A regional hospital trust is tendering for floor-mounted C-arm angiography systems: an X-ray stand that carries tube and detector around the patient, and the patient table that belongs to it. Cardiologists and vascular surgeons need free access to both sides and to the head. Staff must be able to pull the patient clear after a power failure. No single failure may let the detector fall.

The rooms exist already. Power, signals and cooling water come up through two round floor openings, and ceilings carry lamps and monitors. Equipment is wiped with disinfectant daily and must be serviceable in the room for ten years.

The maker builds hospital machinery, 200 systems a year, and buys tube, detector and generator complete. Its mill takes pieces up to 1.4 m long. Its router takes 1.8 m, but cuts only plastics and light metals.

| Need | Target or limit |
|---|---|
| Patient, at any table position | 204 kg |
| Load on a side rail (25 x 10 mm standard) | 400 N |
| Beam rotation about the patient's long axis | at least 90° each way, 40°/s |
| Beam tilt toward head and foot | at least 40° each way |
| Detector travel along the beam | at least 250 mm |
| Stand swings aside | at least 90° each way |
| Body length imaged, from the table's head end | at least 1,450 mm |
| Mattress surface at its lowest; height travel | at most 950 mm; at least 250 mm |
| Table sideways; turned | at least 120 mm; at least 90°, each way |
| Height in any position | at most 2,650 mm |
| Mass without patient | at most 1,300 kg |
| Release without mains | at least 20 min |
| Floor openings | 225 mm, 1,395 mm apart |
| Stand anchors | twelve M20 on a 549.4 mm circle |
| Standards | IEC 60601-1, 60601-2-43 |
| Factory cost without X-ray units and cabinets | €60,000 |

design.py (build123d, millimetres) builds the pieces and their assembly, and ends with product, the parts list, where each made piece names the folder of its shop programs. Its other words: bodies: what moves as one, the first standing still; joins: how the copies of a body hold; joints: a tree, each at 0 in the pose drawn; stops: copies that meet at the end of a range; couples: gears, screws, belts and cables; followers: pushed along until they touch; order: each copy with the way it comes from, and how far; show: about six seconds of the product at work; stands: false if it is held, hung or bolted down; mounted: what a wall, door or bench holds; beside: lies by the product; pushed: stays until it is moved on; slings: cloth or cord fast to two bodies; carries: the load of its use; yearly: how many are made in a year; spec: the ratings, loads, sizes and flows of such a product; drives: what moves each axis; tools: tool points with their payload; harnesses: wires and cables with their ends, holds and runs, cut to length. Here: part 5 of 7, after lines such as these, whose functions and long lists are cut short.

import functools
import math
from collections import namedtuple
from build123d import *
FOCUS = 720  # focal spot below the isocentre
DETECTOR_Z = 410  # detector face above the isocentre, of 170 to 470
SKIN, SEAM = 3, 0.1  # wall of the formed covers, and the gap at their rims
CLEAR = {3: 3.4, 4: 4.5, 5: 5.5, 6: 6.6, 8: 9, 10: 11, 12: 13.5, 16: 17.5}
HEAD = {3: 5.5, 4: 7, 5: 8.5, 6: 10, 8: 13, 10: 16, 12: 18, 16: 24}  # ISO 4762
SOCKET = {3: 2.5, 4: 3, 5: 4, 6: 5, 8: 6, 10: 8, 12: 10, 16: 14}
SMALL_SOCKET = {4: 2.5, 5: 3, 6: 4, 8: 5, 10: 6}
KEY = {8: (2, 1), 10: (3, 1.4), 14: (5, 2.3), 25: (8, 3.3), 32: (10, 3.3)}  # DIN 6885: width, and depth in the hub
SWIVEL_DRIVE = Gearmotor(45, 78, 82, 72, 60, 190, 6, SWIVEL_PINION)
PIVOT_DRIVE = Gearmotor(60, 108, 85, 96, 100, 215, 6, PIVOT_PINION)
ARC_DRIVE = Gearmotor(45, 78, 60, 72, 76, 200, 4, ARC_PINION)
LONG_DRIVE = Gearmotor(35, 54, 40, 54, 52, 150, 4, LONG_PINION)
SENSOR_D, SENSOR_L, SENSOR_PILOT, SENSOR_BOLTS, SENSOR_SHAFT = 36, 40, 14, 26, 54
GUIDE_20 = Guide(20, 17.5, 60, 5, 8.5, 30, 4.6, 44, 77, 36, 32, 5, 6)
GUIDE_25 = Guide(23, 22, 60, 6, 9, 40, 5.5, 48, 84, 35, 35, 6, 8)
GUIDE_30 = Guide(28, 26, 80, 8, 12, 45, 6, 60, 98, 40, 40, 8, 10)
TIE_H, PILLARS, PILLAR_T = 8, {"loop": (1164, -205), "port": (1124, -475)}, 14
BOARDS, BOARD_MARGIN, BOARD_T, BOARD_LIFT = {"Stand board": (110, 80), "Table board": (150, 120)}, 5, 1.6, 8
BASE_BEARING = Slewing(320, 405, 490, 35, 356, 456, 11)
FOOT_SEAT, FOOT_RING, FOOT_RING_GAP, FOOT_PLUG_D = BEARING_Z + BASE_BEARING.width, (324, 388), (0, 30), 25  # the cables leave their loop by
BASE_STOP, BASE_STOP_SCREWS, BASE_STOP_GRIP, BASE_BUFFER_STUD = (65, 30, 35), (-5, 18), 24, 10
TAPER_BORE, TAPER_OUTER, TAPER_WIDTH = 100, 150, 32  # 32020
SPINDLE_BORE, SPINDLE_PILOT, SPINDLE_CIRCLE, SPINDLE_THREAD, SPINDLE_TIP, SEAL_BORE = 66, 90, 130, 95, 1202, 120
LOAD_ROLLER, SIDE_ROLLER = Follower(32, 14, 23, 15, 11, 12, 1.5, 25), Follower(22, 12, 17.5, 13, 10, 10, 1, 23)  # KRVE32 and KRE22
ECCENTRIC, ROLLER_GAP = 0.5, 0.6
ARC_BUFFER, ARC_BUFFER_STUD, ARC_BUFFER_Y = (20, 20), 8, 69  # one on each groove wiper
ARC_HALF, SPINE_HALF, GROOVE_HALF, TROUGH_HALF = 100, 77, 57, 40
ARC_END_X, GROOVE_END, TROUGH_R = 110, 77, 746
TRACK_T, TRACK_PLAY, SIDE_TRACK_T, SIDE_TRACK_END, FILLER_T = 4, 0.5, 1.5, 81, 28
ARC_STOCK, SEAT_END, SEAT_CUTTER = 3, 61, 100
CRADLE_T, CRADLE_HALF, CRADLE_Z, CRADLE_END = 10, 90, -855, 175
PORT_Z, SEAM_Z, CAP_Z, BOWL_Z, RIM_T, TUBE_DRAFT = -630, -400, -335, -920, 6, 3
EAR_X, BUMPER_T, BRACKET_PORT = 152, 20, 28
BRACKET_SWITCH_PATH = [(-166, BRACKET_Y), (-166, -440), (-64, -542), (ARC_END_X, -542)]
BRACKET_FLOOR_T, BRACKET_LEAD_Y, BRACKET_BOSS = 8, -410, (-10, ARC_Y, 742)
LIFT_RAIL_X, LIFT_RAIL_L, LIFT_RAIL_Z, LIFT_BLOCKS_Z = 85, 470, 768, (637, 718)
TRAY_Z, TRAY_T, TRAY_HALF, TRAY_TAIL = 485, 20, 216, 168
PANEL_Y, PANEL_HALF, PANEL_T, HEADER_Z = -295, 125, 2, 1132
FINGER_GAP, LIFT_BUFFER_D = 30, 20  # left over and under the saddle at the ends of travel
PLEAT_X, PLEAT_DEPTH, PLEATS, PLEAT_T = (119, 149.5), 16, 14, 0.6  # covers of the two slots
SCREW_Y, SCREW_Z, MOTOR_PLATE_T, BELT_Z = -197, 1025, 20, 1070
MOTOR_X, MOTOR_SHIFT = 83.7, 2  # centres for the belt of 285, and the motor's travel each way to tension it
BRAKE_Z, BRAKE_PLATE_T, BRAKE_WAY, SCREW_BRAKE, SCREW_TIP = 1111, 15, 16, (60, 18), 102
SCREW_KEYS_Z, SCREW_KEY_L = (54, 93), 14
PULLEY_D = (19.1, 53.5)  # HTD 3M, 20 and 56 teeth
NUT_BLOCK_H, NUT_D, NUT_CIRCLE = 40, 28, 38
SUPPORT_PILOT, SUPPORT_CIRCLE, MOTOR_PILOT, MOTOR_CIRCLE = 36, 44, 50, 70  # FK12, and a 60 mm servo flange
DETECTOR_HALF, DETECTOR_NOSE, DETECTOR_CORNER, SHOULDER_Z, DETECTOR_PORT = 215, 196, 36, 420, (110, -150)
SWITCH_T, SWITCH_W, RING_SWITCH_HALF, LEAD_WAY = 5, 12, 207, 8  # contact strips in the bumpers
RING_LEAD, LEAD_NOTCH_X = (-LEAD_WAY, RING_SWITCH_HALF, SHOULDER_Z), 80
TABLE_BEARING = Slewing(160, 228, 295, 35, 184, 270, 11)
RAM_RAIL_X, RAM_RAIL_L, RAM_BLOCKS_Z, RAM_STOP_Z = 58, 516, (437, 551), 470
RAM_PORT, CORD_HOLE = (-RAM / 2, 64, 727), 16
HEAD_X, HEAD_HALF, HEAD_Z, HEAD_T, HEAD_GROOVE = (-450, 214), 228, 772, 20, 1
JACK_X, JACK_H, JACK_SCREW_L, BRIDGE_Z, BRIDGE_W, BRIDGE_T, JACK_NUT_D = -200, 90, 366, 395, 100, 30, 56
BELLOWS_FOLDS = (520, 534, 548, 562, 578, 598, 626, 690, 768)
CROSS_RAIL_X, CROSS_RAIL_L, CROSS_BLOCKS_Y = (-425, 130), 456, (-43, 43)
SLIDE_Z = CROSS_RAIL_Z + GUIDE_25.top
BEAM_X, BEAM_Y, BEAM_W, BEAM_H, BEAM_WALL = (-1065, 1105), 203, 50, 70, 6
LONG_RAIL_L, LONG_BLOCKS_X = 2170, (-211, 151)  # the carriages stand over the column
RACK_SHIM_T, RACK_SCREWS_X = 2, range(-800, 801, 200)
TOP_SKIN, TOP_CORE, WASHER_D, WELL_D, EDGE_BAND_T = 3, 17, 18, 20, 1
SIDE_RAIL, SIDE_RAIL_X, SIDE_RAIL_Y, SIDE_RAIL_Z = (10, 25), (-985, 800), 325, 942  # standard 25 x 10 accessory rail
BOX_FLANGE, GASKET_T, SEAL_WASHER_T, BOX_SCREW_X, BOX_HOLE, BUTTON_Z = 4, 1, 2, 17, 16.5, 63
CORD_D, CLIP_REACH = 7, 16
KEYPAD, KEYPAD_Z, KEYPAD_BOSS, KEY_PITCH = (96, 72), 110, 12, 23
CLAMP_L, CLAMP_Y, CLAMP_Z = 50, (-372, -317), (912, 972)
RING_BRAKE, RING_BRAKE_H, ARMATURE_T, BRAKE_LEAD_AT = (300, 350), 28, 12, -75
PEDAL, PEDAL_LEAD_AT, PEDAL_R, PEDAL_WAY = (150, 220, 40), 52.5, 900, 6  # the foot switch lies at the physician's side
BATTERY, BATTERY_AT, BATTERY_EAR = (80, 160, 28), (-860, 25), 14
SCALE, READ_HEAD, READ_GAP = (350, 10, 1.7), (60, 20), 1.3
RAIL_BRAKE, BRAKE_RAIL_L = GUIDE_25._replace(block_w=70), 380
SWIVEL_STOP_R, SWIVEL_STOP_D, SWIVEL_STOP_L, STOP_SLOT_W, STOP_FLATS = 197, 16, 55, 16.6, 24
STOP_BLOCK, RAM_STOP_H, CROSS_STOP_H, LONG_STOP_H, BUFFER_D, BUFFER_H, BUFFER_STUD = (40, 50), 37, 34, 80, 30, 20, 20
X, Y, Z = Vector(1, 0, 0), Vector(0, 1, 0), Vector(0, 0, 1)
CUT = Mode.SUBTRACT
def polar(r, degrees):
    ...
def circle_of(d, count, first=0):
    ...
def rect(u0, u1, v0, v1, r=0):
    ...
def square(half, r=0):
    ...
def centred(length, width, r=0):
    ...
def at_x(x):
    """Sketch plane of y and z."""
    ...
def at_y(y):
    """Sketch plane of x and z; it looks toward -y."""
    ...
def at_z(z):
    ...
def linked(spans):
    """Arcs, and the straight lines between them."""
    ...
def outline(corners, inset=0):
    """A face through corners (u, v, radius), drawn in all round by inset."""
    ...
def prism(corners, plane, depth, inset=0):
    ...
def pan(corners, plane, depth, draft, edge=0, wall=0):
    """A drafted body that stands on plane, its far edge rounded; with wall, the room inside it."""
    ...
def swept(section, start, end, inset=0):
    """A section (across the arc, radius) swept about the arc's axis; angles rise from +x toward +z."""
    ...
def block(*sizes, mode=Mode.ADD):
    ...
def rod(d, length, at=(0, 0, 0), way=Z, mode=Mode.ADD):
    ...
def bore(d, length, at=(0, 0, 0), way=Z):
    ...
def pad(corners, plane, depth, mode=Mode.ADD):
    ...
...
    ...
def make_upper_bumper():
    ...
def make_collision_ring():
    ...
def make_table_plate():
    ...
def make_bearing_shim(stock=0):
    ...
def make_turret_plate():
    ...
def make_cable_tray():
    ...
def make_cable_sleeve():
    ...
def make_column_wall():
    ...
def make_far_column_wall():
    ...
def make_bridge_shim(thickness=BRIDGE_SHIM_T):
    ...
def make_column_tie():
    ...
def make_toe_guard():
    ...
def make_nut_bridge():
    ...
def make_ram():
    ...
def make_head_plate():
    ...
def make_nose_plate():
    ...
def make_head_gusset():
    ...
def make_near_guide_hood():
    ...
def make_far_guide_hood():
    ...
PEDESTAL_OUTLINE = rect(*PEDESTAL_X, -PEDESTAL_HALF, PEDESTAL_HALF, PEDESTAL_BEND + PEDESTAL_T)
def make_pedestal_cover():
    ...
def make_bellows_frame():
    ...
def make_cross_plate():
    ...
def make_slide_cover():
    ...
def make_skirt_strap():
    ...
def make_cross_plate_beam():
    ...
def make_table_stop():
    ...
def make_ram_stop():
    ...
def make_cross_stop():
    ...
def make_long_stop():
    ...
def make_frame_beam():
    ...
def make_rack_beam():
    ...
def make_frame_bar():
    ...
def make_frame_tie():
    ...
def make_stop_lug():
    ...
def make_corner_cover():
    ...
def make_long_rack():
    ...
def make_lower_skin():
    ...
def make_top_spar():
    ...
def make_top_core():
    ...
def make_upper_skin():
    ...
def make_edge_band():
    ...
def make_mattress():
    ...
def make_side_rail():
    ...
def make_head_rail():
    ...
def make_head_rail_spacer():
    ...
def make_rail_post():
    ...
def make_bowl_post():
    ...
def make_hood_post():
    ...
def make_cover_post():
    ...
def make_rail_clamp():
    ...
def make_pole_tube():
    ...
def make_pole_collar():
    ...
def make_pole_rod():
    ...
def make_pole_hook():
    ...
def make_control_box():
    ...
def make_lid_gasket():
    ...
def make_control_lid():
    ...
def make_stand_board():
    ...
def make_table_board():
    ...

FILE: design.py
# ================================================================ Bought parts
def make_screw(kind, d, length):
    with BuildPart() as screw:
        shank = [(0, -length), (d / 2 - 0.5, -length), (d / 2, 0.5 - length), (d / 2, 0)]
        if kind == "ISO4762":
            top, key = d, SOCKET[d]
            spin(shank + [(HEAD[d] / 2, 0), (HEAD[d] / 2, 0.9 * d), (HEAD[d] / 2 - 0.1 * d, d), (0, d)])
        elif kind == "ISO7380":
            top, key = 0.55 * d, SMALL_SOCKET[d]
            spin(shank + [(min(0.95 * d, 7), 0), (min(0.95 * d, 7), 0.1 * d), (0.7 * d, 0.4 * d), (0.4 * d, top), (0, top)])
        elif kind == "ISO10642":
            top, key = 0, SMALL_SOCKET[d]
            spin(shank[:3] + [(d / 2, -0.62 * d), (1.12 * d, 0), (0, 0)])
        else:
            top, key = 0, d / 2
            spin(shank + [(0, 0)])
        with BuildSketch(at_z(top)):
            RegularPolygon(key / 2, 6, major_radius=False)
        extrude(amount=-0.5 * d, mode=CUT)
    return screw.part


def make_round(profile, piece=None):
    with BuildPart() as part:
        spin(profile)
        drill(piece)
    return part.part


def make_slewing_ring(piece, b, inner):
    r, mid = b.race / 2 + (-0.02 if inner else 0.02), b.width / 2
    low, high, rim = (2, b.width, b.bore / 2) if inner else (0, b.width - 2, b.outer / 2)
    with BuildPart() as race:
        spin([(rim, low), (r, low), (r, mid - 7), (r + 7, mid), (r, mid + 7), (r, high), (rim, high)])
        drill(piece)
        dowel_slot(piece)
    return race.part


def make_bearing_cone():
    return make_round([(TAPER_BORE / 2, 0), (71, 0), (65, TAPER_WIDTH), (TAPER_BORE / 2, TAPER_WIDTH)])


def make_bearing_cup():
    return make_round([(69.52, 8), (TAPER_OUTER / 2, 8), (TAPER_OUTER / 2, TAPER_WIDTH), (65.02, TAPER_WIDTH)])


def make_lock_nut():
    with BuildPart() as nut:  # KMK 19
        spin([(SPINDLE_THREAD / 2, 0), (56.5, 0), (62.5, 4), (62.5, 17), (SPINDLE_THREAD / 2, 17)])
        with PolarLocations(62.5, 4):
            Box(8, 10, 40, mode=CUT)
    return nut.part


def make_gearmotor(piece, g, *ways):
    """Angle gearbox with its output along z; motor, brake and encoder follow along x."""
    middle, r = -g.height / 2, g.pinion.bore / 2 + 3.02
    with BuildPart() as unit:
        pad(square(g.half, 6), Plane.XY, -g.height)
        rod(g.pilot - 0.04, 3)
        pad([(y, middle + z, corner) for y, z, corner in square(g.motor / 2, 8)], at_x(g.half), 0.6 * g.length)
        rod(g.motor - 4, 0.2 * g.length, (g.half + 0.6 * g.length, 0, middle), X)
        rod(g.motor - 10, 0.2 * g.length, (g.half + 0.8 * g.length, 0, middle), X)
        for way in ways:
            rod(20, 16, motor_socket(g, way), -way)
        revolve(Plane.XZ * outline([(0, 3), (r, 3), (r, -9.98), (r + 4, -9.98), (r + 4, -20.02), (r, -20.02), (r, -41), (0, -41)]), Axis.Z, mode=CUT)
        drill(piece)
    return unit.part


SOCKET_WAYS, BUS_SOCKET_WAY = {"Swivel": X, "Pivot": X, "Arc": Y, "Long": X}, -Y


def motor_socket(g, way):
    """Mouth of a gearmotor's hybrid socket: on its end, or on the side of the encoder's cap."""
    end = Vector(g.half + g.length, 0, -g.height / 2)
    return end + X * 10 if way == X else end - X * 14 + way * (g.motor / 2 + 4)


def make_output_shaft(g):
    p = g.pinion
    r, top, (width, depth) = p.bore / 2, g.shoulder + p.hub_l + p.face, KEY[p.bore]
    with BuildPart() as shaft:
        spin([(0, -40), (r + 3, -40), (r + 3, -20), (r + 6, -20), (r + 6, -10), (r + 3, -10), (r + 3, g.shoulder), (r - 0.01, g.shoulder), (r - 0.01, top - 1), (r - 1, top), (0, top)])
        block(0, r + depth - 0.3, -width / 2 + 0.01, width / 2 - 0.01, g.shoulder + 2, top - 2)  # its key
    return shaft.part


def make_angle_sensor():
    with BuildPart() as sensor:
        spin([(0, -SENSOR_L), (SENSOR_D / 2, -SENSOR_L, 2), (SENSOR_D / 2, 0), (SENSOR_PILOT / 2 - 0.05, 0), (SENSOR_PILOT / 2 - 0.05, 3), (4.02, 3), (4.02, -14.98), (7, -14.98), (7, -20.02), (0, -20.02)])
        drill("Angle sensor")
    return sensor.part


def make_small_shaft(top, key_at):
    width, depth = KEY[8]
    with BuildPart() as shaft:
        spin([(0, -20), (6, -20), (6, -15), (3.99, -15), (3.99, top - 0.5), (3.5, top), (0, top)])
        block(0, 4 + depth - 0.2, 0.01 - width / 2, width / 2 - 0.01, top - key_at, top - key_at + 20)  # its key
    return shaft.part


def rail_section(g, play=0):
    w, waist, h = g.width / 2 + play, 0.36 * g.width + play, g.height
    return mirrored([(w, -play), (w, 0.45 * h), (waist, 0.58 * h), (waist, 0.68 * h), (w, 0.8 * h), (w, h + play)])


def make_rail(piece, g, length):
    with BuildPart() as rail:
        pad(rail_section(g), at_x(-length / 2), length)
        drill(piece)
    return rail.part


def make_carriage(piece, g):
    with BuildPart() as carriage:
        block(-0.38 * g.block_l, 0.38 * g.block_l, -g.block_w / 2, g.block_w / 2, g.gap, g.top)
        block(-g.block_l / 2, g.block_l / 2, 1 - g.block_w / 2, g.block_w / 2 - 1, g.gap, g.top - 2)  # end caps
        pad(rail_section(g, 0.05), at_x(-g.block_l / 2), g.block_l, CUT)
        drill(piece)
    return carriage.part


def make_screw_key():
    width, depth = KEY[10]
    with BuildPart() as key:
        with BuildSketch(at_x(5 + depth - 0.2)):
            SlotOverall(SCREW_KEY_L, width, rotation=90)
        extrude(amount=-width)
    return key.part


def make_ball_screw():
    key = make_screw_key()
    with BuildPart() as screw:
        spin([(0, -380), (8, -380), (8, 0), (6, 0), (6, 40), (4.99, 40), (4.99, SCREW_TIP), (0, SCREW_TIP)])
        add([Pos(0, 0, z) * key for z in SCREW_KEYS_Z], mode=CUT)
    return screw.part


BRAKE_SOCKET = (SENSOR_D / 2 + 8, 0, SCREW_BRAKE[1] + 18)


def make_screw_brake():
    r, h = SCREW_BRAKE[0] / 2, SCREW_BRAKE[1]
    room = [(0, h + 1), (9.02, h + 1), (9.02, 10.02), (20, 10.02), (20, 5.98), (9.02, 5.98), (9.02, 0)]
    with BuildPart() as brake:
        spin([*room, (r, 0), (r, h), (SENSOR_D / 2, h), (SENSOR_D / 2, h + 30, 2), (0, h + 30)])
        rod(8, 10, BRAKE_SOCKET, -X)
        drill("Screw brake")
    return brake.part


def make_brake_hub():
    with BuildPart() as hub:
        spin([(5, 1), (9, 1), (9, 6), (19, 6), (19, 10), (9, 10), (9, 16), (5, 16)])
        keyway(10, 0, 16)
    return hub.part


def make_ball_nut():
    with BuildPart() as nut:
        spin([(8, -40), (NUT_D / 2, -40), (NUT_D / 2, 0), (24, 0), (24, 10), (8, 10)])
        block(-30, 30, -20, 20, -40, 10, mode=Mode.INTERSECT)
        drill("Ball nut")
    return nut.part


def make_screw_support():
    with BuildPart() as support:
        rod(SUPPORT_PILOT - 0.04, MOTOR_PLATE_T - 3, (0, 0, 3))
        pad(square(22, 5), at_z(MOTOR_PLATE_T), 10)
        bore(18.04, 40)
        bore(24, 16.04, (0, 0, 7.98))
        drill("Screw support")
    return support.part


def make_support_sleeve():
    """The support's inner rings, spacers and lock nut."""
    return make_round([(6, 0), (9, 0), (9, 8), (11, 8), (11, 24), (9, 24), (9, 31), (10, 31), (10, 39), (6, 39)])


def make_lift_motor():
    with BuildPart() as motor:
        pad(square(30, 4), Plane.XY, -95)
        rod(58, 130, way=-Z)
        rod(50, 150, way=-Z)
        rod(20, 160, way=-Z)
        rod(MOTOR_PILOT - 0.04, 3)
        bore(8.02, 20, (0, 0, -15))
        bore(14, 5.04, (0, 0, -20.02))
        drill("Lift motor")
    return motor.part


def make_pulley(d, shaft):
    r = d / 2 - 0.4
    with BuildPart() as pulley:
        spin([(shaft / 2, -2), (r + 3, -2), (r + 3, -1), (r, -1), (r, 10), (r + 3, 10), (r + 3, 11), (shaft / 2 + 6, 11), (shaft / 2 + 6, 22), (shaft / 2, 22)])
        keyway(shaft, -2, 22)
        bore(4, 15, (0, 0, 17), Y)
    return pulley.part


def make_lift_belt():
    small, large = (d / 2 - 0.4 for d in PULLEY_D)
    slant = math.degrees(math.acos((large - small) / MOTOR_X))
    with BuildPart() as belt:
        for t, mode in ((1.3, Mode.ADD), (0, CUT)):
            spans = [[Vector(*polar(large + t, a)) for a in (slant, 180, -slant)], [Vector(*polar(small + t, a)) + X * MOTOR_X for a in (-slant, 0, slant)]]
            extrude(Face(linked(spans + spans[:1])), 9, dir=Z, mode=mode)
    return belt.part


JACK_SOCKET = Vector(150, 64, -JACK_H / 2)


def make_screw_jack():
    with BuildPart() as jack:
        pad(square(55, 8), Plane.XY, -JACK_H)
        rod(84, 165, (55, 0, -JACK_H / 2 + 1), X)
        block(JACK_SOCKET.X, 215, 30, 75, -70, -20)  # terminal box
        bore(36.04, 60, way=-Z)
        bore(62, 20.04, (0, 0, -50.02))
        drill("Screw jack")
    return jack.part


def make_jack_screw():
    return make_round([(0, -50), (30, -50), (30, -30), (18, -30), (18, JACK_SCREW_L), (0, JACK_SCREW_L)])


def make_jack_nut():
    return make_round([(18, -BRIDGE_T), (JACK_NUT_D / 2, -BRIDGE_T), (JACK_NUT_D / 2, 0), (46, 0), (46, 15), (26, 15), (26, 30), (18, 30)], "Jack nut")


def make_ring_brake():
    with BuildPart() as brake:
        spin(ring(*RING_BRAKE, 0, RING_BRAKE_H))
        rod(16, 16, (*polar(sum(RING_BRAKE) / 4, BRAKE_LEAD_AT), 0), -Z)  # outlet of its lead
        drill("Ring brake")
        dowel_slot("Ring brake")
    return brake.part


def make_brake_armature():
    with BuildPart() as armature:
        spin(ring(*RING_BRAKE, 0, ARMATURE_T))
        drill("Brake armature")
        dowel_slot("Brake armature")
    return armature.part


def make_cross_scale():
    with BuildPart() as tape:
        Box(*SCALE, align=(Align.CENTER, Align.CENTER, Align.MIN))
    return tape.part


def make_read_head():
    with BuildPart() as head:
        block(-READ_HEAD[0] / 2, READ_HEAD[0] / 2, -READ_HEAD[1] / 2, READ_HEAD[1] / 2, SCALE[2] + READ_GAP, SLIDE_Z - HEAD_TOP)
        drill("Read head")
    return head.part


def make_keypad():
    with BuildPart() as keypad:
        pad(rect(-KEYPAD[0] / 2, KEYPAD[0] / 2, -KEYPAD[1] / 2, KEYPAD[1] / 2, 4), Plane.XY, 2)
        with BuildSketch(at_z(2)), GridLocations(KEY_PITCH, KEY_PITCH, 4, 3):
            Circle(8)
        extrude(amount=0.5)
        rod(KEYPAD_BOSS, 10, way=-Z)
    return keypad.part


def make_follower(f):
    """Its eccentric collar lies on the axis, and its flange on z = 0."""
    with BuildPart() as follower:
        rod(f.collar - 0.02, f.collar_l, way=-Z)
        rod(f.stud, f.length, X * ECCENTRIC, -Z)
        rod(f.flange, f.width + 2 * ROLLER_GAP, X * ECCENTRIC)
        rod(f.d, f.width, (ECCENTRIC, 0, ROLLER_GAP))
        pad(circle_of(f.stud / 2 / math.cos(math.pi / 6), 6), Plane((ECCENTRIC, 0, -f.length)), 5, CUT)  # socket for the setting key
    return follower.part


def hexagon(flats, height):
    corner = flats / 2 / math.cos(math.pi / 6)
    chamfer_h = 0.8 * (corner - flats / 2)
    spin([(0, 0), (flats / 2, 0), (corner + 0.01, chamfer_h), (corner + 0.01, height - chamfer_h), (flats / 2, height), (0, height)])
    pad(circle_of(2 * corner, 6), Plane.XY, height, Mode.INTERSECT)


def make_nut(d, flats, height, insert=0):
    with BuildPart() as nut:
        hexagon(flats, height)
        if insert:
            add(Solid.make_cone(0.47 * flats, 0.4 * flats, insert, at_z(height)))
        bore(d, height + insert)
    return nut.part


def make_stop_bolt():
    with BuildPart() as bolt:
        hexagon(STOP_FLATS, 10)
        rod(SWIVEL_STOP_D, SWIVEL_STOP_L, way=-Z)
    return bolt.part


def make_filler(across, width, start):
    with BuildPart() as strip:
        add(swept(rect(across, across + width, TROUGH_R, TROUGH_R + FILLER_T), start, GROOVE_END))
    return strip.part


def make_buffer(d, height, stud, length):
    return make_round([(0, -length), (stud / 2, -length), (stud / 2, 0), (d / 2, 0), (d / 2, height, 1), (0, height)])


def make_tie_mount():
    with BuildPart() as mount:
        pad(rect(-14, 14, -8, 8, 2), Plane.XY, TIE_H)
        with Locations((0, 0, TIE_H)):
            CounterBoreHole(CLEAR[5] / 2, 5.25, TIE_H - 3)
        block(6, 11.5, -8, 8, 3, 5.5, mode=CUT)
    return mount.part


def make_tube_plug():
    section = rect(-BEAM_W / 2, BEAM_W / 2, -BEAM_H / 2, BEAM_H / 2, 1.5 * BEAM_WALL)
    with BuildPart() as cap:
        pad(section, Plane.XY, 4)
        add(prism(section, Plane.XY, -14, BEAM_WALL))
        add(prism(section, Plane.XY, -14, BEAM_WALL + 2), mode=CUT)
    return cap.part


def make_board_standoff():
    with BuildPart() as standoff:
        with BuildSketch():
            RegularPolygon(2.75, 6, major_radius=False)
        extrude(amount=BOARD_LIFT)
        rod(3, 6, way=-Z)
        bore(3, 6, (0, 0, BOARD_LIFT), -Z)
    return standoff.part


THUMB_L = SIDE_RAIL_Z - SIDE_RAIL[1] / 2 - CLAMP_Z[0]


def make_thumb_screw():
    with BuildPart() as knob:
        spin([(0, -THUMB_L), (3, -THUMB_L), (3, 3), (7, 3), (7, 12), (16, 14), (16, 24, 3), (0, 24)])
        with PolarLocations(18, 6):
            Cylinder(5, 60, mode=CUT)
    return knob.part


def make_clamp_lever():
    with BuildPart() as lever:
        spin([(0, -POLE_WALL), (3, -POLE_WALL), (3, 3), (6.5, 3), (6.5, 26, 2), (0, 26)])
        pad([(0, 14), (45, 29, 2), (45, 35, 2), (0, 23)], at_y(4), 8)
    return lever.part


def make_cord_clip():
    with BuildPart() as clip:
        for wall, mode in ((3, Mode.ADD), (0, CUT)):
            rod(20 + 2 * wall, 10, Y * -5, Y, mode)
            rod(CORD_D + 2 * wall, 12, (-CLIP_REACH, 0, -6), Z, mode)
        block(-2 * CLIP_REACH, -CLIP_REACH, -0.5, 0.5, -6, 6, mode=CUT)
        block(0, CLIP_REACH, -5, 5, -4, 4, mode=CUT)  # both eyes are sprung
    return clip.part


def make_stop_button():
    return make_round([(0, -48), (10, -48), (10, -16), (11, -16), (11, 0), (15, 0), (15, 10), (10, 10), (10, 18), (20, 18), (20, 30, 8), (0, 30)])


def make_push_button():
    return make_round([(0, -22), (7, -22), (7, -12), (8, -12), (8, 0), (10, 0), (10, 2, 1), (6.5, 2), (6.5, 1), (0, 1)])


def make_cable_gland():
    with BuildPart() as gland:
        hexagon(20, 5)
        spin([(0, -9), (8, -9), (8, 8), (10, 8), (10, 22, 5), (0, 22)])
        bore(CORD_D, 40, (0, 0, -10))
    return gland.part


def make_battery():
    with BuildPart() as battery:
        add(pan(centred(*BATTERY[:2], 6), Plane.XY, BATTERY[2], 0, 2))
        pad(centred(BATTERY[0] + 2 * BATTERY_EAR, 120, 4), Plane.XY, SKIN)
        drill("Back-up battery")
    return battery.part


def make_foot_switch():
    length, width, height = PEDAL
    with BuildPart() as switch:
        add(pan(rect(0, length, -width / 2, width / 2, 12), Plane.XY, 8, 0, 3))
        add(pan(rect(0, 45, -width / 2, width / 2, 12), Plane.XY, height, 0, 6))
        for y in (width / 2 - 12, -12):  # the pedals for screening and recording
            pad([(40, 8), (length - 8, 8), (length - 8, 18, 4), (40, height - 7)], at_y(y), width / 2 - 24)
    return switch.part


def make_joystick():
    return make_round([(0, -40), (10, -40), (10, -16), (11, -16), (11, 0), (20, 0), (18, 8), (6, 24), (6, 32), (12, 40), (13, 62, 9), (0, 62)])


TANK_SOCKET, COLLIMATOR_SOCKET = Vector(-116, 122, -775), Vector(50, -116, -560)
TUBE_SOCKET, WATER_PORTS = Vector(0, -100, -668), [Vector(x, -140, -735) for x in (-14, 14)]
TUBE_R, HV_PLUG_L = 88, 110
HV_WELLS, OIL_PORTS = [Vector(x, TUBE_R, -735) for x in (-80, 80)], [Vector(x, -TUBE_R, -735) for x in (-50, 50)]  # tank and exchanger plug straight into the housing


def make_xray_tube():
    seat = CRADLE_Z + CRADLE_T
    with BuildPart() as housing:
        rod(2 * TUBE_R, 350, (-175, 0, -FOCUS), X)
        fillet(housing.edges().filter_by(GeomType.CIRCLE), 25)
        block(-80, 80, -55, 55, seat, -FOCUS)  # foot
        block(-140, 140, -55, 55, PORT_Z - 15, PORT_Z)  # port plate
        block(-100, 100, -TUBE_R, TUBE_R, -760, -FOCUS)
        for well in HV_WELLS:  # anode and cathode, 62.5 kV each
            bore(28.1, HV_PLUG_L + 1, well, -Y)
        for port in OIL_PORTS:
            bore(16.1, 16, port, Y)
        rod(30, 100, TUBE_SOCKET, Y)
        bore(50, 8, (0, 0, PORT_Z), -Z)  # window
        drill("X-ray tube")
    return housing.part


def make_tank():
    with BuildPart() as tank:
        pad(rect(-110, 160, TUBE_R, 180, 12), at_z(CRADLE_Z + CRADLE_T), 205)
        for well in HV_WELLS:
            rod(28, HV_PLUG_L, well, -Y)
        rod(40, 10, TANK_SOCKET, X)
        drill("High-voltage tank")
    return tank.part


def make_exchanger():
    with BuildPart() as exchanger:
        pad(rect(-80, 80, -132, -TUBE_R, 8), at_z(CRADLE_Z + CRADLE_T), 135)
        for port in OIL_PORTS:
            rod(16, 15, port, Y)
        for port in WATER_PORTS:
            rod(14, 10, port, Y)
        drill("Heat exchanger")
    return exchanger.part


def make_collimator():
    with BuildPart() as collimator:
        pad(square(110, 15), at_z(PORT_Z), SEAM_Z - PORT_Z)
        block(-140, 140, -55, 55, PORT_Z, PORT_Z + 12)
        pad(square(83, 15), at_z(SEAM_Z), CAP_Z - SKIN - SEAM_Z)
        pad(square(70, 5), at_z(CAP_Z), -25, CUT)  # beam window: the full field is 134 across here
        rod(14, 10, COLLIMATOR_SOCKET, Y)
        drill("Collimator")
    return collimator.part


def make_flat_detector():
    with BuildPart() as detector:
        pad(square(DETECTOR_HALF, DETECTOR_CORNER), at_z(SHOULDER_Z), TRAY_Z - SHOULDER_Z)
        pad(square(DETECTOR_NOSE, DETECTOR_CORNER), at_z(DETECTOR_Z), SHOULDER_Z - DETECTOR_Z)
        bore(LEAD_WAY, TRAY_Z - SHOULDER_Z, RING_LEAD)
        drill("Flat detector")
    return detector.part


def make_ring_switch():
    with BuildPart() as strip:
        pad(ring_switch_edge(1), at_z(SHOULDER_Z), -SWITCH_T)
        pad(ring_switch_edge(-1), at_z(SHOULDER_Z), -SWITCH_T, CUT)
    return strip.part


def make_edge_switch(path, bend, plane, width):
    with BuildPart() as strip:
        fold(path, SWITCH_T, bend, plane, width)
    return strip.part


def make_tray_switch():
    half = TRAY_HALF + SWITCH_T / 2
    return make_edge_switch(mirrored([(TRAY_TAIL + 11, -half), (half, -half), (half, half)]), DETECTOR_CORNER, at_z(TRAY_Z), SWITCH_W)


def make_slot_cover(low, high):
    """Its pleats are slit, and ride on the edge of the lift panel."""
    rise = (high - low - 3 * PLEAT_T) / (2 * PLEATS)
    folds = [((-1) ** k * PLEAT_DEPTH / 2, low + 1.5 * PLEAT_T + k * rise) for k in range(2 * PLEATS + 1)]
    flanks = [[(y - math.copysign(2, y) * (y * side < 0), z) for y, z in folds] for side in (1, -1)]
    with BuildPart() as cover:
        pad(flanks[0] + flanks[1][::-1], at_x(PLEAT_X[0]), PLEAT_X[1] - PLEAT_X[0])
        for z in (low, high - 2 * PLEAT_T):
            block(*PLEAT_X, -PLEAT_DEPTH / 2, PLEAT_DEPTH / 2, z, z + 2 * PLEAT_T)
        block(0, PANEL_HALF + 0.5, -PANEL_T, PANEL_T, low, high, mode=CUT)
    return cover.part


def make_bellows():
    """Its folds lie close at the bottom and open toward the top, where it is fast under the head plate."""
    rows = [row for low, high in zip(BELLOWS_FOLDS, BELLOWS_FOLDS[1:]) for row in ((low, 22), ((low + high) / 2, 0))] + [(HEAD_Z, 26)]
    with BuildPart() as bellows:
        for wall, mode in ((0, Mode.ADD), (3, CUT)):
            add(Solid.make_loft([(at_z(z) * outline(PEDESTAL_OUTLINE, inset + wall)).outer_wire() for z, inset in rows], True), mode=mode)
    return bellows.part

def copies(piece, shape):
    return [location * shape for _, location in COPIES[piece]]


if __name__ == "__main__":
    assembly = Compound(children=[
        *copies("Baseplate", make_baseplate()),  # Baseplate
        *copies("Floor ring", make_floor_ring()),  # Floor ring
        *copies("Base gear", make_base_gear()),  # Base gear
        *copies("Base stop", make_base_stop()),  # Base stop
        *copies("Base buffer", make_buffer(BUFFER_D, BUFFER_H, 8, BASE_BUFFER_STUD)),  # Base buffer
        *copies("Loop tray", make_loop_tray()),  # Loop tray
        *copies("Slewing outer ring", make_slewing_ring("Slewing outer ring", BASE_BEARING, False)),  # Slewing outer ring
        *copies("Slewing inner ring", make_slewing_ring("Slewing inner ring", BASE_BEARING, True)),  # Slewing inner ring
        *copies("Foot", make_foot()),  # Foot
        *copies("Heel", make_heel()),  # Heel
        *copies("Foot hatch", make_foot_hatch()),  # Foot hatch
        *copies("Sole plate", make_sole_plate()),  # Sole plate
        *copies("Pinion guard", make_pinion_guard()),  # Pinion guard
        *copies("Riser", make_riser()),  # Riser
        *copies("Riser cover", make_riser_cover()),  # Riser cover
        *copies("Guard plate", make_guard_plate()),  # Guard plate
        *copies("Gear guard", make_gear_guard()),  # Gear guard
        *copies("Gear hood", make_gear_hood()),  # Gear hood
        *copies("Foot plug", make_round(ring(0, FOOT_PLUG_D + 0.4, -3, 0))),  # Foot plug
        *copies("Swivel gearmotor", make_gearmotor("Swivel gearmotor", SWIVEL_DRIVE, SOCKET_WAYS["Swivel"])),  # Swivel gearmotor
        *copies("Swivel output shaft", make_output_shaft(SWIVEL_DRIVE)),  # Swivel output shaft
        *copies("Swivel pinion", make_swivel_pinion()),  # Swivel pinion
        *copies("Sensor foot", make_sensor_foot()),  # Sensor foot
        *copies("Angle sensor", make_angle_sensor()),  # Angle sensor
        *copies("Sensor shaft", make_small_shaft(SENSOR_SHAFT, 28)),  # Sensor shaft
        *copies("Sensor pinion", make_sensor_pinion()),  # Sensor pinion
        *copies("Sole spacer", make_sole_spacer()),  # Sole spacer
        *copies("Dowel", make_round(eased(ring(0, 8, 0, 24)))),  # Dowel
        *copies("Pivot spindle", make_pivot_spindle()),  # Pivot spindle
        *copies("Lock nut", make_lock_nut()),  # Lock nut
        *copies("Bearing cone", make_bearing_cone()),  # Bearing cone
        *copies("Bearing cup", make_bearing_cup()),  # Bearing cup
        *copies("Pivot housing", make_pivot_housing()),  # Pivot housing
        *copies("Lip seal", make_round(ring(SEAL_BORE, TAPER_OUTER, 0, 12))),  # Lip seal
        *copies("Pivot gear", make_pivot_gear()),  # Pivot gear
        *copies("Offset arm", make_offset_arm()),  # Offset arm
        *copies("Arm hatch", make_arm_hatch()),  # Arm hatch
        *copies("Cable drum", make_cable_drum()),  # Cable drum
        *copies("Pivot gearmotor", make_gearmotor("Pivot gearmotor", PIVOT_DRIVE, SOCKET_WAYS["Pivot"])),  # Pivot gearmotor
        *copies("Pivot output shaft", make_output_shaft(PIVOT_DRIVE)),  # Pivot output shaft
        *copies("Pivot pinion", make_pivot_pinion()),  # Pivot pinion
        *copies("Board standoff", make_board_standoff()),  # Board standoff
        *copies("Stand board", make_stand_board()),  # Stand board
        *copies("Riser spacer", make_riser_spacer()),  # Riser spacer
        *copies("Guard spacer", make_guard_spacer()),  # Guard spacer
        *copies("Arc", make_arc()),  # Arc
        *copies("Arc gear", make_arc_gear()),  # Arc gear
        *copies("Inner track", make_inner_track()),  # Inner track
        *copies("Outer track", make_outer_track()),  # Outer track
        *copies("Side track", make_side_track()),  # Side track
        *copies("Trough filler", make_filler(-TROUGH_HALF, 58, -GROOVE_END)),  # Trough filler
        *copies("End filler", make_filler(18, 19, SEAT_END)),  # End filler
        *copies("Roller block", make_roller_block()),  # Roller block
        *copies("Groove wiper", make_groove_wiper()),  # Groove wiper
        *copies("Arc buffer", make_buffer(*ARC_BUFFER, 6, ARC_BUFFER_STUD)),  # Arc buffer
        *copies("Arc stop", make_arc_stop()),  # Arc stop
        *copies("End wiper", make_end_wiper()),  # End wiper
        *copies("Side roller", make_follower(SIDE_ROLLER)),  # Side roller
        *copies("Side roller nut", make_nut(10, 16, 8.4)),  # Side roller nut
        *copies("Inner cheek", make_inner_cheek()),  # Inner cheek
        *copies("Inner collar cover", make_inner_collar_cover()),  # Inner collar cover
        *copies("Load roller", make_follower(LOAD_ROLLER)),  # Load roller
        *copies("Load roller nut", make_nut(12, 18, 10.8)),  # Load roller nut
        *copies("Collar spacer", make_collar_spacer()),  # Collar spacer
        *copies("Outer cheek", make_outer_cheek()),  # Outer cheek
        *copies("Outer collar cover", make_outer_collar_cover()),  # Outer collar cover
        *copies("Arc gearmotor", make_gearmotor("Arc gearmotor", ARC_DRIVE, SOCKET_WAYS["Arc"])),  # Arc gearmotor
        *copies("Arc output shaft", make_output_shaft(ARC_DRIVE)),  # Arc output shaft
        *copies("Arc pinion", make_arc_pinion()),  # Arc pinion
        *copies("Sensor plate", make_sensor_plate()),  # Sensor plate
        *copies("Arc sensor pinion", make_arc_sensor_pinion()),  # Arc sensor pinion
        *copies("Hose flange", make_hose_flange()),  # Hose flange
        *copies("Hose saddle", make_hose_saddle()),  # Hose saddle
        *copies("Hose elbow", make_hose_elbow()),  # Hose elbow
        *copies("Swivel ring", make_swivel_ring()),  # Swivel ring
        *copies("Tube neck", make_tube_neck()),  # Tube neck
        *copies("Neck strip", make_neck_strip()),  # Neck strip
        *copies("Neck grommet", make_neck_grommet()),  # Neck grommet
        *copies("Tube cradle", make_tube_cradle()),  # Tube cradle
        *copies("Cradle cheek", make_cradle_cheek()),  # Cradle cheek
        *copies("X-ray tube", make_xray_tube()),  # X-ray tube
        *copies("High-voltage tank", make_tank()),  # High-voltage tank
        *copies("Heat exchanger", make_exchanger()),  # Heat exchanger
        *copies("Collimator", make_collimator()),  # Collimator
        *copies("Front tube cover", make_front_tube_cover()),  # Front tube cover
        *copies("Rear tube cover", make_rear_tube_cover()),  # Rear tube cover
        *copies("Tube cap", make_tube_cap()),  # Tube cap
        *copies("Tube bowl", make_tube_bowl()),  # Tube bowl
        *copies("Lift bracket", make_lift_bracket()),  # Lift bracket
        *copies("Bracket cover", make_bracket_cover()),  # Bracket cover
        *copies("Bracket bumper", make_bracket_bumper()),  # Bracket bumper
        *copies("Bracket floor", make_bracket_floor()),  # Bracket floor
        *copies("Bracket switch", make_edge_switch(BRACKET_SWITCH_PATH, 10, BRACKET_FLOOR_PLANE, BRACKET_FLOOR_T)),  # Bracket switch
        *copies("Lift saddle", make_lift_saddle()),  # Lift saddle
        *copies("Nut block", make_nut_block()),  # Nut block
        *copies("Upper rim", make_upper_rim()),  # Upper rim
        *copies("Lower rim", make_lower_rim()),  # Lower rim
        *copies("Bowl post", make_bowl_post()),  # Bowl post
        *copies("Lift spine", make_lift_spine()),  # Lift spine
        *copies("Detector tray", make_detector_tray()),  # Detector tray
        *copies("Trim weight", make_trim_weight()),  # Trim weight
        *copies("Motor plate", make_motor_plate()),  # Motor plate
        *copies("Brake plate", make_brake_plate()),  # Brake plate
        *copies("Screw brake", make_screw_brake()),  # Screw brake
        *copies("Brake hub", make_brake_hub()),  # Brake hub
        *copies("Screw key", make_screw_key()),  # Screw key
        *copies("Lift panel", make_lift_panel()),  # Lift panel
        *copies("Lift header", make_lift_header()),  # Lift header
        *copies("Lift band", make_lift_band()),  # Lift band
        *copies("Lift cover", make_lift_cover()),  # Lift cover
        *copies("Detector hood", make_detector_hood()),  # Detector hood
        *copies("Flat detector", make_flat_detector()),  # Flat detector
        *copies("Upper bumper", make_upper_bumper()),  # Upper bumper
        *copies("Collision ring", make_collision_ring()),  # Collision ring
        *copies("Tray switch", make_tray_switch()),  # Tray switch
        *copies("Ring switch", make_ring_switch()),  # Ring switch
        *copies("Upper slot cover", make_slot_cover(*SLOT_COVERS["Upper slot cover"])),  # Upper slot cover
        *copies("Lower slot cover", make_slot_cover(*SLOT_COVERS["Lower slot cover"])),  # Lower slot cover
        *copies("Gusset", make_gusset()),  # Gusset
        *copies("Hole plug", make_round(ring(0, WELL_D + 0.4, -3, 0))),  # Hole plug
        *copies("Lift rail", make_rail("Lift rail", GUIDE_20, LIFT_RAIL_L)),  # Lift rail
        *copies("Lift carriage", make_carriage("Lift carriage", GUIDE_20)),  # Lift carriage
        *copies("Ball nut", make_ball_nut()),  # Ball nut
        *copies("Ball screw", make_ball_screw()),  # Ball screw
        *copies("Support sleeve", make_support_sleeve()),  # Support sleeve
        *copies("Screw pulley", make_pulley(PULLEY_D[1], 10)),  # Screw pulley
        *copies("Screw support", make_screw_support()),  # Screw support
        *copies("Lift motor", make_lift_motor()),  # Lift motor
        *copies("Lift motor shaft", make_small_shaft(BELT_Z - SCREW_Z + 23, 22)),  # Lift motor shaft
        *copies("Motor pulley", make_pulley(PULLEY_D[0], 8)),  # Motor pulley
        *copies("Lift belt", make_lift_belt()),  # Lift belt
        *copies("Lift buffer", make_buffer(LIFT_BUFFER_D, FINGER_GAP, 6, 12)),  # Lift buffer
        *copies("Hood post", make_hood_post()),  # Hood post
        *copies("Table plate", make_table_plate()),  # Table plate
        *copies("Table outer ring", make_slewing_ring("Table outer ring", TABLE_BEARING, False)),  # Table outer ring
        *copies("Table inner ring", make_slewing_ring("Table inner ring", TABLE_BEARING, True)),  # Table inner ring
        *copies("Bearing shim", make_bearing_shim()),  # Bearing shim
        *copies("Column wall", make_column_wall()),  # Column wall
        *copies("Far column wall", make_far_column_wall()),  # Far column wall
        *copies("Toe guard", make_toe_guard()),  # Toe guard
        *copies("Cable tray", make_cable_tray()),  # Cable tray
        *copies("Pedestal cover", make_pedestal_cover()),  # Pedestal cover
        *copies("Turret plate", make_turret_plate()),  # Turret plate
        *copies("Cable sleeve", make_cable_sleeve()),  # Cable sleeve
        *copies("Column tie", make_column_tie()),  # Column tie
        *copies("Nut bridge", make_nut_bridge()),  # Nut bridge
        *copies("Bridge shim", make_bridge_shim()),  # Bridge shim
        *copies("Bellows frame", make_bellows_frame()),  # Bellows frame
        *copies("Bellows", make_bellows()),  # Bellows
        *copies("Ram", make_ram()),  # Ram
        *copies("Head plate", make_head_plate()),  # Head plate
        *copies("Nose plate", make_nose_plate()),  # Nose plate
        *copies("Head gusset", make_head_gusset()),  # Head gusset
        *copies("Near guide hood", make_near_guide_hood()),  # Near guide hood
        *copies("Far guide hood", make_far_guide_hood()),  # Far guide hood
        *copies("Ram stop", make_ram_stop()),  # Ram stop
        *copies("Ram rail", make_rail("Ram rail", GUIDE_30, RAM_RAIL_L)),  # Ram rail
        *copies("Ram carriage", make_carriage("Ram carriage", GUIDE_30)),  # Ram carriage
        *copies("Screw jack", make_screw_jack()),  # Screw jack
        *copies("Jack screw", make_jack_screw()),  # Jack screw
        *copies("Jack nut", make_jack_nut()),  # Jack nut
        *copies("Cover post", make_cover_post()),  # Cover post
        *copies("Ring brake", make_ring_brake()),  # Ring brake
        *copies("Brake armature", make_brake_armature()),  # Brake armature
        *copies("Stop bolt", make_stop_bolt()),  # Stop bolt
        *copies("Stop bolt nut", make_nut(SWIVEL_STOP_D, STOP_FLATS, 14.8, 4.8)),  # Stop bolt nut
        *copies("Table stop", make_table_stop()),  # Table stop
        *copies("Cross plate", make_cross_plate()),  # Cross plate
        *copies("Cross plate beam", make_cross_plate_beam()),  # Cross plate beam
        *copies("Skirt strap", make_skirt_strap()),  # Skirt strap
        *copies("Slide cover", make_slide_cover()),  # Slide cover
        *copies("Cross scale", make_cross_scale()),  # Cross scale
        *copies("Read head", make_read_head()),  # Read head
        *copies("Frame beam", make_frame_beam()),  # Frame beam
        *copies("Frame bar", make_frame_bar()),  # Frame bar
        *copies("Rack beam", make_rack_beam()),  # Rack beam
        *copies("Frame tie", make_frame_tie()),  # Frame tie
        *copies("Stop lug", make_stop_lug()),  # Stop lug
        *copies("Corner cover", make_corner_cover()),  # Corner cover
        *copies("Long rack", make_long_rack()),  # Long rack
        *copies("Rack shim", make_round(ring(6.4, WASHER_D, 0, RACK_SHIM_T))),  # Rack shim
        *copies("Lower skin", make_lower_skin()),  # Lower skin
        *copies("Top core", make_top_core()),  # Top core
        *copies("Top spar", make_top_spar()),  # Top spar
        *copies("Upper skin", make_upper_skin()),  # Upper skin
        *copies("Edge band", make_edge_band()),  # Edge band
        *copies("Mattress", make_mattress()),  # Mattress
        *copies("Brake rail", make_rail("Brake rail", RAIL_BRAKE, BRAKE_RAIL_L)),  # Brake rail
        *copies("Brake carriage", make_carriage("Brake carriage", RAIL_BRAKE)),  # Brake carriage
        *copies("Cross rail", make_rail("Cross rail", GUIDE_25, CROSS_RAIL_L)),  # Cross rail
        *copies("Cross carriage", make_carriage("Cross carriage", GUIDE_25)),  # Cross carriage
        *copies("Long rail", make_rail("Long rail", GUIDE_25, LONG_RAIL_L)),  # Long rail
        *copies("Long carriage", make_carriage("Long carriage", GUIDE_25)),  # Long carriage
        *copies("Cross stop", make_cross_stop()),  # Cross stop
        *copies("End buffer", make_buffer(BUFFER_D, BUFFER_H, 8, BUFFER_STUD)),  # End buffer
        *copies("Long stop", make_long_stop()),  # Long stop
        *copies("Long gearmotor", make_gearmotor("Long gearmotor", LONG_DRIVE, SOCKET_WAYS["Long"], BUS_SOCKET_WAY)),  # Long gearmotor
        *copies("Long output shaft", make_output_shaft(LONG_DRIVE)),  # Long output shaft
        *copies("Long pinion", make_long_pinion()),  # Long pinion
        *copies("Side rail", make_side_rail()),  # Side rail
        *copies("Rail post", make_rail_post()),  # Rail post
        *copies("Tube plug", make_tube_plug()),  # Tube plug
        *copies("Head rail", make_head_rail()),  # Head rail
        *copies("Head rail spacer", make_head_rail_spacer()),  # Head rail spacer
        *copies("Rail clamp", make_rail_clamp()),  # Rail clamp
        *copies("Thumb screw", make_thumb_screw()),  # Thumb screw
        *copies("Clamp lever", make_clamp_lever()),  # Clamp lever
        *copies("Cord clip", make_cord_clip()),  # Cord clip
        *copies("Pole tube", make_pole_tube()),  # Pole tube
        *copies("Pole collar", make_pole_collar()),  # Pole collar
        *copies("Pole rod", make_pole_rod()),  # Pole rod
        *copies("Pole hook", make_pole_hook()),  # Pole hook
        *copies("Control box", make_control_box()),  # Control box
        *copies("Control lid", make_control_lid()),  # Control lid
        *copies("Stop button", make_stop_button()),  # Stop button
        *copies("Joystick", make_joystick()),  # Joystick
        *copies("Keypad", make_keypad()),  # Keypad
        *copies("Lid gasket", make_lid_gasket()),  # Lid gasket
        *copies("Push button", make_push_button()),  # Push button
        *copies("Button nut", make_nut(16, 19, 3)),  # Button nut
        *copies("Cable gland", make_cable_gland()),  # Cable gland
        *copies("Gland nut", make_nut(16, 22, 5)),  # Gland nut
        *copies("Sealing washer", make_round(ring(5, 16, 0, SEAL_WASHER_T))),  # Sealing washer
        *copies("Back-up battery", make_battery()),  # Back-up battery
        *copies("Foot switch", make_foot_switch()),  # Foot switch
        *copies("Panel nut", make_round(ring(22, 29, 0, 6))),  # Panel nut
        *copies("Insert", make_round(ring(4, 5, -8, 0))),  # Insert
        *copies("Tie mount", make_tie_mount()),  # Tie mount
        *copies("Table board", make_table_board()),  # Table board
        *copies("Spindle grommet", make_round(ring(37, SPINDLE_BORE + 0.6, 0, 20))),  # Spindle grommet
        *copies("Bracket grommet", make_round(ring(20, BRACKET_PORT + 0.6, 0, 20))),  # Bracket grommet
        *copies("Cord grommet", make_round([(4.4, -14), (6, -14), (10, 0), (CORD_HOLE / 2 + 0.3, 0), (CORD_HOLE / 2 + 0.3, 5), (4.4, 5)])),  # Cord grommet
        *copies("Countersunk screw M4x14", make_screw("ISO10642", 4, 14)),  # Countersunk screw M4x14
        *copies("Countersunk screw M4x25", make_screw("ISO10642", 4, 25)),  # Countersunk screw M4x25
        *copies("Countersunk screw M5x20", make_screw("ISO10642", 5, 20)),  # Countersunk screw M5x20
        *copies("Countersunk screw M5x25", make_screw("ISO10642", 5, 25)),  # Countersunk screw M5x25
        *copies("Countersunk screw M5x30", make_screw("ISO10642", 5, 30)),  # Countersunk screw M5x30
        *copies("Countersunk screw M6x30", make_screw("ISO10642", 6, 30)),  # Countersunk screw M6x30
        *copies("Countersunk screw M6x50", make_screw("ISO10642", 6, 50)),  # Countersunk screw M6x50
        *copies("Countersunk screw M6x60", make_screw("ISO10642", 6, 60)),  # Countersunk screw M6x60
        *copies("Countersunk screw M8x25", make_screw("ISO10642", 8, 25)),  # Countersunk screw M8x25
        *copies("Countersunk screw M8x30", make_screw("ISO10642", 8, 30)),  # Countersunk screw M8x30
        *copies("Countersunk screw M8x40", make_screw("ISO10642", 8, 40)),  # Countersunk screw M8x40
        *copies("Countersunk screw M8x45", make_screw("ISO10642", 8, 45)),  # Countersunk screw M8x45
        *copies("Countersunk screw M10x35", make_screw("ISO10642", 10, 35)),  # Countersunk screw M10x35
        *copies("Countersunk screw M10x45", make_screw("ISO10642", 10, 45)),  # Countersunk screw M10x45
        *copies("Countersunk screw M10x70", make_screw("ISO10642", 10, 70)),  # Countersunk screw M10x70
        *copies("Set screw M4x6", make_screw("ISO4026", 4, 6)),  # Set screw M4x6
        *copies("Set screw M5x8", make_screw("ISO4026", 5, 8)),  # Set screw M5x8
        *copies("Set screw M5x10", make_screw("ISO4026", 5, 10)),  # Set screw M5x10
        *copies("Cap screw M3x6", make_screw("ISO4762", 3, 6)),  # Cap screw M3x6
        *copies("Cap screw M4x10", make_screw("ISO4762", 4, 10)),  # Cap screw M4x10
        *copies("Cap screw M4x25", make_screw("ISO4762", 4, 25)),  # Cap screw M4x25
        *copies("Cap screw M4x30", make_screw("ISO4762", 4, 30)),  # Cap screw M4x30
        *copies("Cap screw M5x10", make_screw("ISO4762", 5, 10)),  # Cap screw M5x10
        *copies("Cap screw M5x16", make_screw("ISO4762", 5, 16)),  # Cap screw M5x16
        *copies("Cap screw M5x20", make_screw("ISO4762", 5, 20)),  # Cap screw M5x20
        *copies("Cap screw M5x30", make_screw("ISO4762", 5, 30)),  # Cap screw M5x30
        *copies("Cap screw M6x16", make_screw("ISO4762", 6, 16)),  # Cap screw M6x16
        *copies("Cap screw M6x20", make_screw("ISO4762", 6, 20)),  # Cap screw M6x20
        *copies("Cap screw M6x25", make_screw("ISO4762", 6, 25)),  # Cap screw M6x25
        *copies("Cap screw M6x40", make_screw("ISO4762", 6, 40)),  # Cap screw M6x40
        *copies("Cap screw M6x60", make_screw("ISO4762", 6, 60)),  # Cap screw M6x60
        *copies("Cap screw M8x16", make_screw("ISO4762", 8, 16)),  # Cap screw M8x16
        *copies("Cap screw M8x25", make_screw("ISO4762", 8, 25)),  # Cap screw M8x25
        *copies("Cap screw M8x30", make_screw("ISO4762", 8, 30)),  # Cap screw M8x30
        *copies("Cap screw M8x35", make_screw("ISO4762", 8, 35)),  # Cap screw M8x35
        *copies("Cap screw M8x40", make_screw("ISO4762", 8, 40)),  # Cap screw M8x40
        *copies("Cap screw M8x45", make_screw("ISO4762", 8, 45)),  # Cap screw M8x45
        *copies("Cap screw M8x80", make_screw("ISO4762", 8, 80)),  # Cap screw M8x80
        *copies("Cap screw M10x25", make_screw("ISO4762", 10, 25)),  # Cap screw M10x25
        *copies("Cap screw M10x30", make_screw("ISO4762", 10, 30)),  # Cap screw M10x30
        *copies("Cap screw M10x40", make_screw("ISO4762", 10, 40)),  # Cap screw M10x40
        *copies("Cap screw M10x120", make_screw("ISO4762", 10, 120)),  # Cap screw M10x120
        *copies("Cap screw M12x35", make_screw("ISO4762", 12, 35)),  # Cap screw M12x35
        *copies("Cap screw M12x40", make_screw("ISO4762", 12, 40)),  # Cap screw M12x40
        *copies("Cap screw M12x60", make_screw("ISO4762", 12, 60)),  # Cap screw M12x60
        *copies("Cap screw M16x20", make_screw("ISO4762", 16, 20)),  # Cap screw M16x20
        *copies("Cap screw M16x50", make_screw("ISO4762", 16, 50)),  # Cap screw M16x50
        *copies("Button screw M4x8", make_screw("ISO7380", 4, 8)),  # Button screw M4x8
        *copies("Button screw M4x12", make_screw("ISO7380", 4, 12)),  # Button screw M4x12
        *copies("Button screw M5x12", make_screw("ISO7380", 5, 12)),  # Button screw M5x12
        *copies("Button screw M5x16", make_screw("ISO7380", 5, 16)),  # Button screw M5x16
        *copies("Button screw M5x20", make_screw("ISO7380", 5, 20)),  # Button screw M5x20
        *copies("Button screw M5x30", make_screw("ISO7380", 5, 30)),  # Button screw M5x30
        *copies("Button screw M5x45", make_screw("ISO7380", 5, 45)),  # Button screw M5x45
        *copies("Button screw M5x50", make_screw("ISO7380", 5, 50)),  # Button screw M5x50
        *copies("Button screw M5x55", make_screw("ISO7380", 5, 55)),  # Button screw M5x55
    ])

# ================================================================ Product
WHITE, CREAM, DARK, GREY = "#e9e5da paint", "#e2dacb plastic", "#2b2e36 paint", "#dde0de paint"
STEEL, ALLOY, ALUMINIUM, CAST, STAINLESS = "mild steel S235", "alloy steel 42CrMo4", "aluminium 6061-T6", "aluminium A356", "stainless steel 304"
MADE = [
    (STEEL, "zinc steel", "Baseplate, Sole plate, Roller block, Sensor plate, Tube cradle, Cradle cheek, Trim weight, Column wall, Far column wall, Column tie, Nut bridge, Bellows frame, Sensor foot, Ram stop, Cross stop, Long stop, Cover post"),
    (STEEL, "ground steel", "Bridge shim, Bearing shim"),
    (STEEL, DARK, "Guard plate, Inner cheek, Outer cheek"),
    (STEEL, "#8a7458 paint", "Table plate"),
    (STEEL, "#33443e paint", "Turret plate, Cable tray, Toe guard"),
    ("structural steel S355", "#cfc6b8 paint", "Ram, Head plate, Nose plate, Head gusset, Cross plate, Cross plate beam, Skirt strap, Frame beam, Rack beam, Frame bar, Frame tie, Stop lug, Rail post"),
    ("steel DC01", "#ddd3c0 paint", "Pedestal cover, Slide cover"),
    ("steel DC01", WHITE, "Foot hatch"),
    ("steel C45", "blackened steel", "Base gear, Pivot housing"),
    ("steel C45", "steel", "Arc gear, Long rack"),
    (ALLOY, "blackened steel", "Pivot spindle, Pivot gear, Swivel pinion, Pivot pinion, Arc pinion, Long pinion"),
    ("spring steel", "bright steel", "Inner track, Outer track, Side track"),
    (STAINLESS, "stainless steel", "Side rail, Head rail, Head rail spacer, Pole tube, Pole collar, Pole rod, Pole hook"),
    ("ductile iron", WHITE, "Foot"),  # EN-GJS-500-7
    ("cast iron", WHITE, "Heel, Riser"),
    (CAST, WHITE, "Arc, Tube neck, Lift bracket"),  # the foundry supplies the aluminium castings in temper T6
    (CAST, DARK, "Offset arm"),
    (ALUMINIUM, "aluminium", "Lift saddle, Nut block, Lift spine, Gusset, Motor plate, Brake plate, Hood post, Rail clamp, Sole spacer, Riser spacer, Guard spacer, Collar spacer, Bowl post, Sensor pinion, Arc sensor pinion"),
    (ALUMINIUM, DARK, "Detector tray"),
    ("aluminium 5052-H32", GREY, "Lift panel"),
    ("aluminium 5052-H32", DARK, "Arm hatch"),
    ("aluminium 5052-H32", WHITE, "Lift band, Lift header, Bracket cover"),
    ("ABS", "#e9e5da plastic", "Riser cover, Gear guard, Gear hood, Lift cover, Detector hood, Hose flange, Hose elbow, Cable drum, Hose saddle, Neck strip, Control box, Control lid"),
    ("ABS", CREAM, "Floor ring, Pinion guard, Front tube cover, Rear tube cover, Tube cap, Tube bowl, Lower rim, Near guide hood, Far guide hood, Corner cover"),
    ("ABS", "#3a3a3c plastic", "Upper rim, Bracket floor"),
    ("ABS", "#2b2e36 plastic", "Inner collar cover, Outer collar cover"),
    ("PVC", "grey plastic", "Cable sleeve"),
    ("silicone", "black rubber", "Lid gasket"),
    ("rubber EPDM", "black rubber", "Neck grommet"),
    (STEEL, "zinc steel", "Groove wiper, Base stop, Arc stop, Table stop"),
    ("acetal (POM)", "black plastic", "End wiper, Swivel ring"),
    ("PET", "black plastic", "Loop tray"),
    ("phenolic laminate", "#24272d plastic", "Lower skin, Upper skin, Top spar"),
    ("foam", "#24272d plastic", "Top core, Upper bumper, Collision ring"),  # the core is rigid structural foam
    ("foam", "#3a3a3c plastic", "Bracket bumper"),
    ("foam", "#7d8183 plastic", "Mattress"),  # moulded with a closed skin that can be wiped
    ("FR4", "green plastic", "Stand board, Table board"),
]
# Bought: pieces with their grams, the name as sold, material, finish
# Gearmotors, jack, brakes, sensors and X-ray units have the sizes of their class, not of one maker's type
BOUGHT = [
    ({"Slewing outer ring": 13500, "Slewing inner ring": 12000}, "bolted crossed roller bearing 320 x 490 x 35, sealed, static 310 kN, made to order", "bearing steel", "ground steel"),
    ({"Table outer ring": 6300, "Table inner ring": 5100}, "slewing ring with crossed rollers, bore 160, outside 295, sealed, dowel holes to order", "bearing steel", "ground steel"),
    ({"Bearing cone": 1350, "Bearing cup": 550}, "taper roller bearing 32020, 100 x 150 x 32", "bearing steel", "ground steel"),
    ({"Lock nut": 660}, "shaft lock nut KMK 19, M95x2, with its own locking insert", "steel", "blackened steel"),
    ({"Lip seal": 130}, "radial shaft seal 120 x 150 x 12, NBR", "rubber NBR", "black rubber"),
    ({"Swivel gearmotor": 5200, "Swivel output shaft": 500}, "servo gear motor 400 W 3000 rpm, angle gearbox 225:1, with slip clutch, 24 V brake and encoder", "aluminium", "black paint"),
    ({"Pivot gearmotor": 16500, "Pivot output shaft": 1100}, "servo gear motor 1500 W 3000 rpm, angle gearbox 100:1, with 24 V brake and encoder", "aluminium", "black paint"),
    ({"Arc gearmotor": 6900, "Arc output shaft": 500}, "servo gear motor 750 W 3000 rpm, angle gearbox 64:1, with 24 V brake and encoder", "aluminium", "black paint"),
    ({"Long gearmotor": 2100, "Long output shaft": 150}, "brushless gear motor 24 V 60 W 3000 rpm with CANopen drive, angle gearbox 63:1, spring brake, clutch that 24 V 10 W opens for floating by hand, and absolute encoder on its output", "aluminium", "black paint"),
    ({"Lift motor": 1300, "Lift motor shaft": 40}, "servo motor 60 mm 200 W 3000 rpm, with 24 V brake and absolute encoder, long keyed shaft and tapped flange to order", "aluminium", "black paint"),
    ({"Angle sensor": 130, "Sensor shaft": 25}, "multi-turn absolute encoder 36 mm with keyed shaft and limit contact, 24 V CANopen", "aluminium", "blue paint"),
    ({"Ball screw": 620, "Ball nut": 220}, "ball screw and nut 16 x 5, thread 380 long, 13.5 kN, end turned and keywayed to order", "bearing steel", "bright steel"),
    ({"Screw support": 230, "Support sleeve": 60}, "fixed bearing unit FK12 with lock nut", "steel", "blackened steel"),
    ({"Screw brake": 420, "Brake hub": 40}, "spring-applied brake 60 mm with keyed hub, holds 1.5 N m, released by 24 V 7 W, with multi-turn absolute encoder, CANopen", "steel", "blackened steel"),
    ({"Screw key": 1}, "parallel key DIN 6885 A 3 x 3 x 14", "steel", "bright steel"),
    ({"Motor pulley": 15}, "timing pulley HTD 3M, 20 teeth, 9 mm belt, bore 8 with keyway", "aluminium", "aluminium"),
    ({"Screw pulley": 80}, "timing pulley HTD 3M, 56 teeth, 9 mm belt, bore 10 with keyway", "aluminium", "aluminium"),
    ({"Lift belt": 7}, "timing belt round-tooth 3 mm, 9 wide, endless, 285 long, 95 teeth", "rubber", "black rubber"),
    ({"Screw jack": 9500, "Jack screw": 3200, "Jack nut": 1300}, "lead screw jack Tr36x6, 10 kN, worm 7:1, with safety nut, limit switches, absolute encoder and brake motor 400 V 550 W", "steel", "grey paint"),
    ({"Lift rail": 1040, "Lift carriage": 300}, "profile rail and carriage 20, standard, 470 long, 17.8 kN", "bearing steel", "ground steel"),
    ({"Ram rail": 2310, "Ram carriage": 880}, "profile rail and carriage 30, standard, 516 long, 38.7 kN", "bearing steel", "ground steel"),
    ({"Cross rail": 1450, "Cross carriage": 510}, "profile rail and carriage 25, standard, 456 long, 26.5 kN", "bearing steel", "ground steel"),
    ({"Long rail": 6960, "Long carriage": 510}, "profile rail and carriage 25, standard, 2170 long, 26.5 kN", "bearing steel", "ground steel"),
    ({"Load roller": 100}, "cam follower KRVE32, full complement, sealed, eccentric collar 15, stud M12x1.5", "bearing steel", "ground steel"),
    ({"Side roller": 45}, "cam follower KRE22, sealed, eccentric collar 13, stud M10x1", "bearing steel", "ground steel"),
    ({"X-ray tube": 42000}, "X-ray tube housing with 3.7 MHU rotating anode tube, oil pump, and thermal and pressure switches, 125 kV", "aluminium", "grey paint"),
    ({"High-voltage tank": 16000}, "high-voltage tank 125 kV 100 kW, with kV, mA and temperature outputs and two plugs for the tube housing", "aluminium", "aluminium"),
    ({"Heat exchanger": 4000}, "oil-to-water heat exchanger 3.2 kW, with sealed oil nipples for the tube housing", "copper", "copper"),
    ({"Collimator": 21000}, "motorised collimator with contour filter, and capacitive touch sensor for the covers round it", "aluminium", "dark grey paint"),
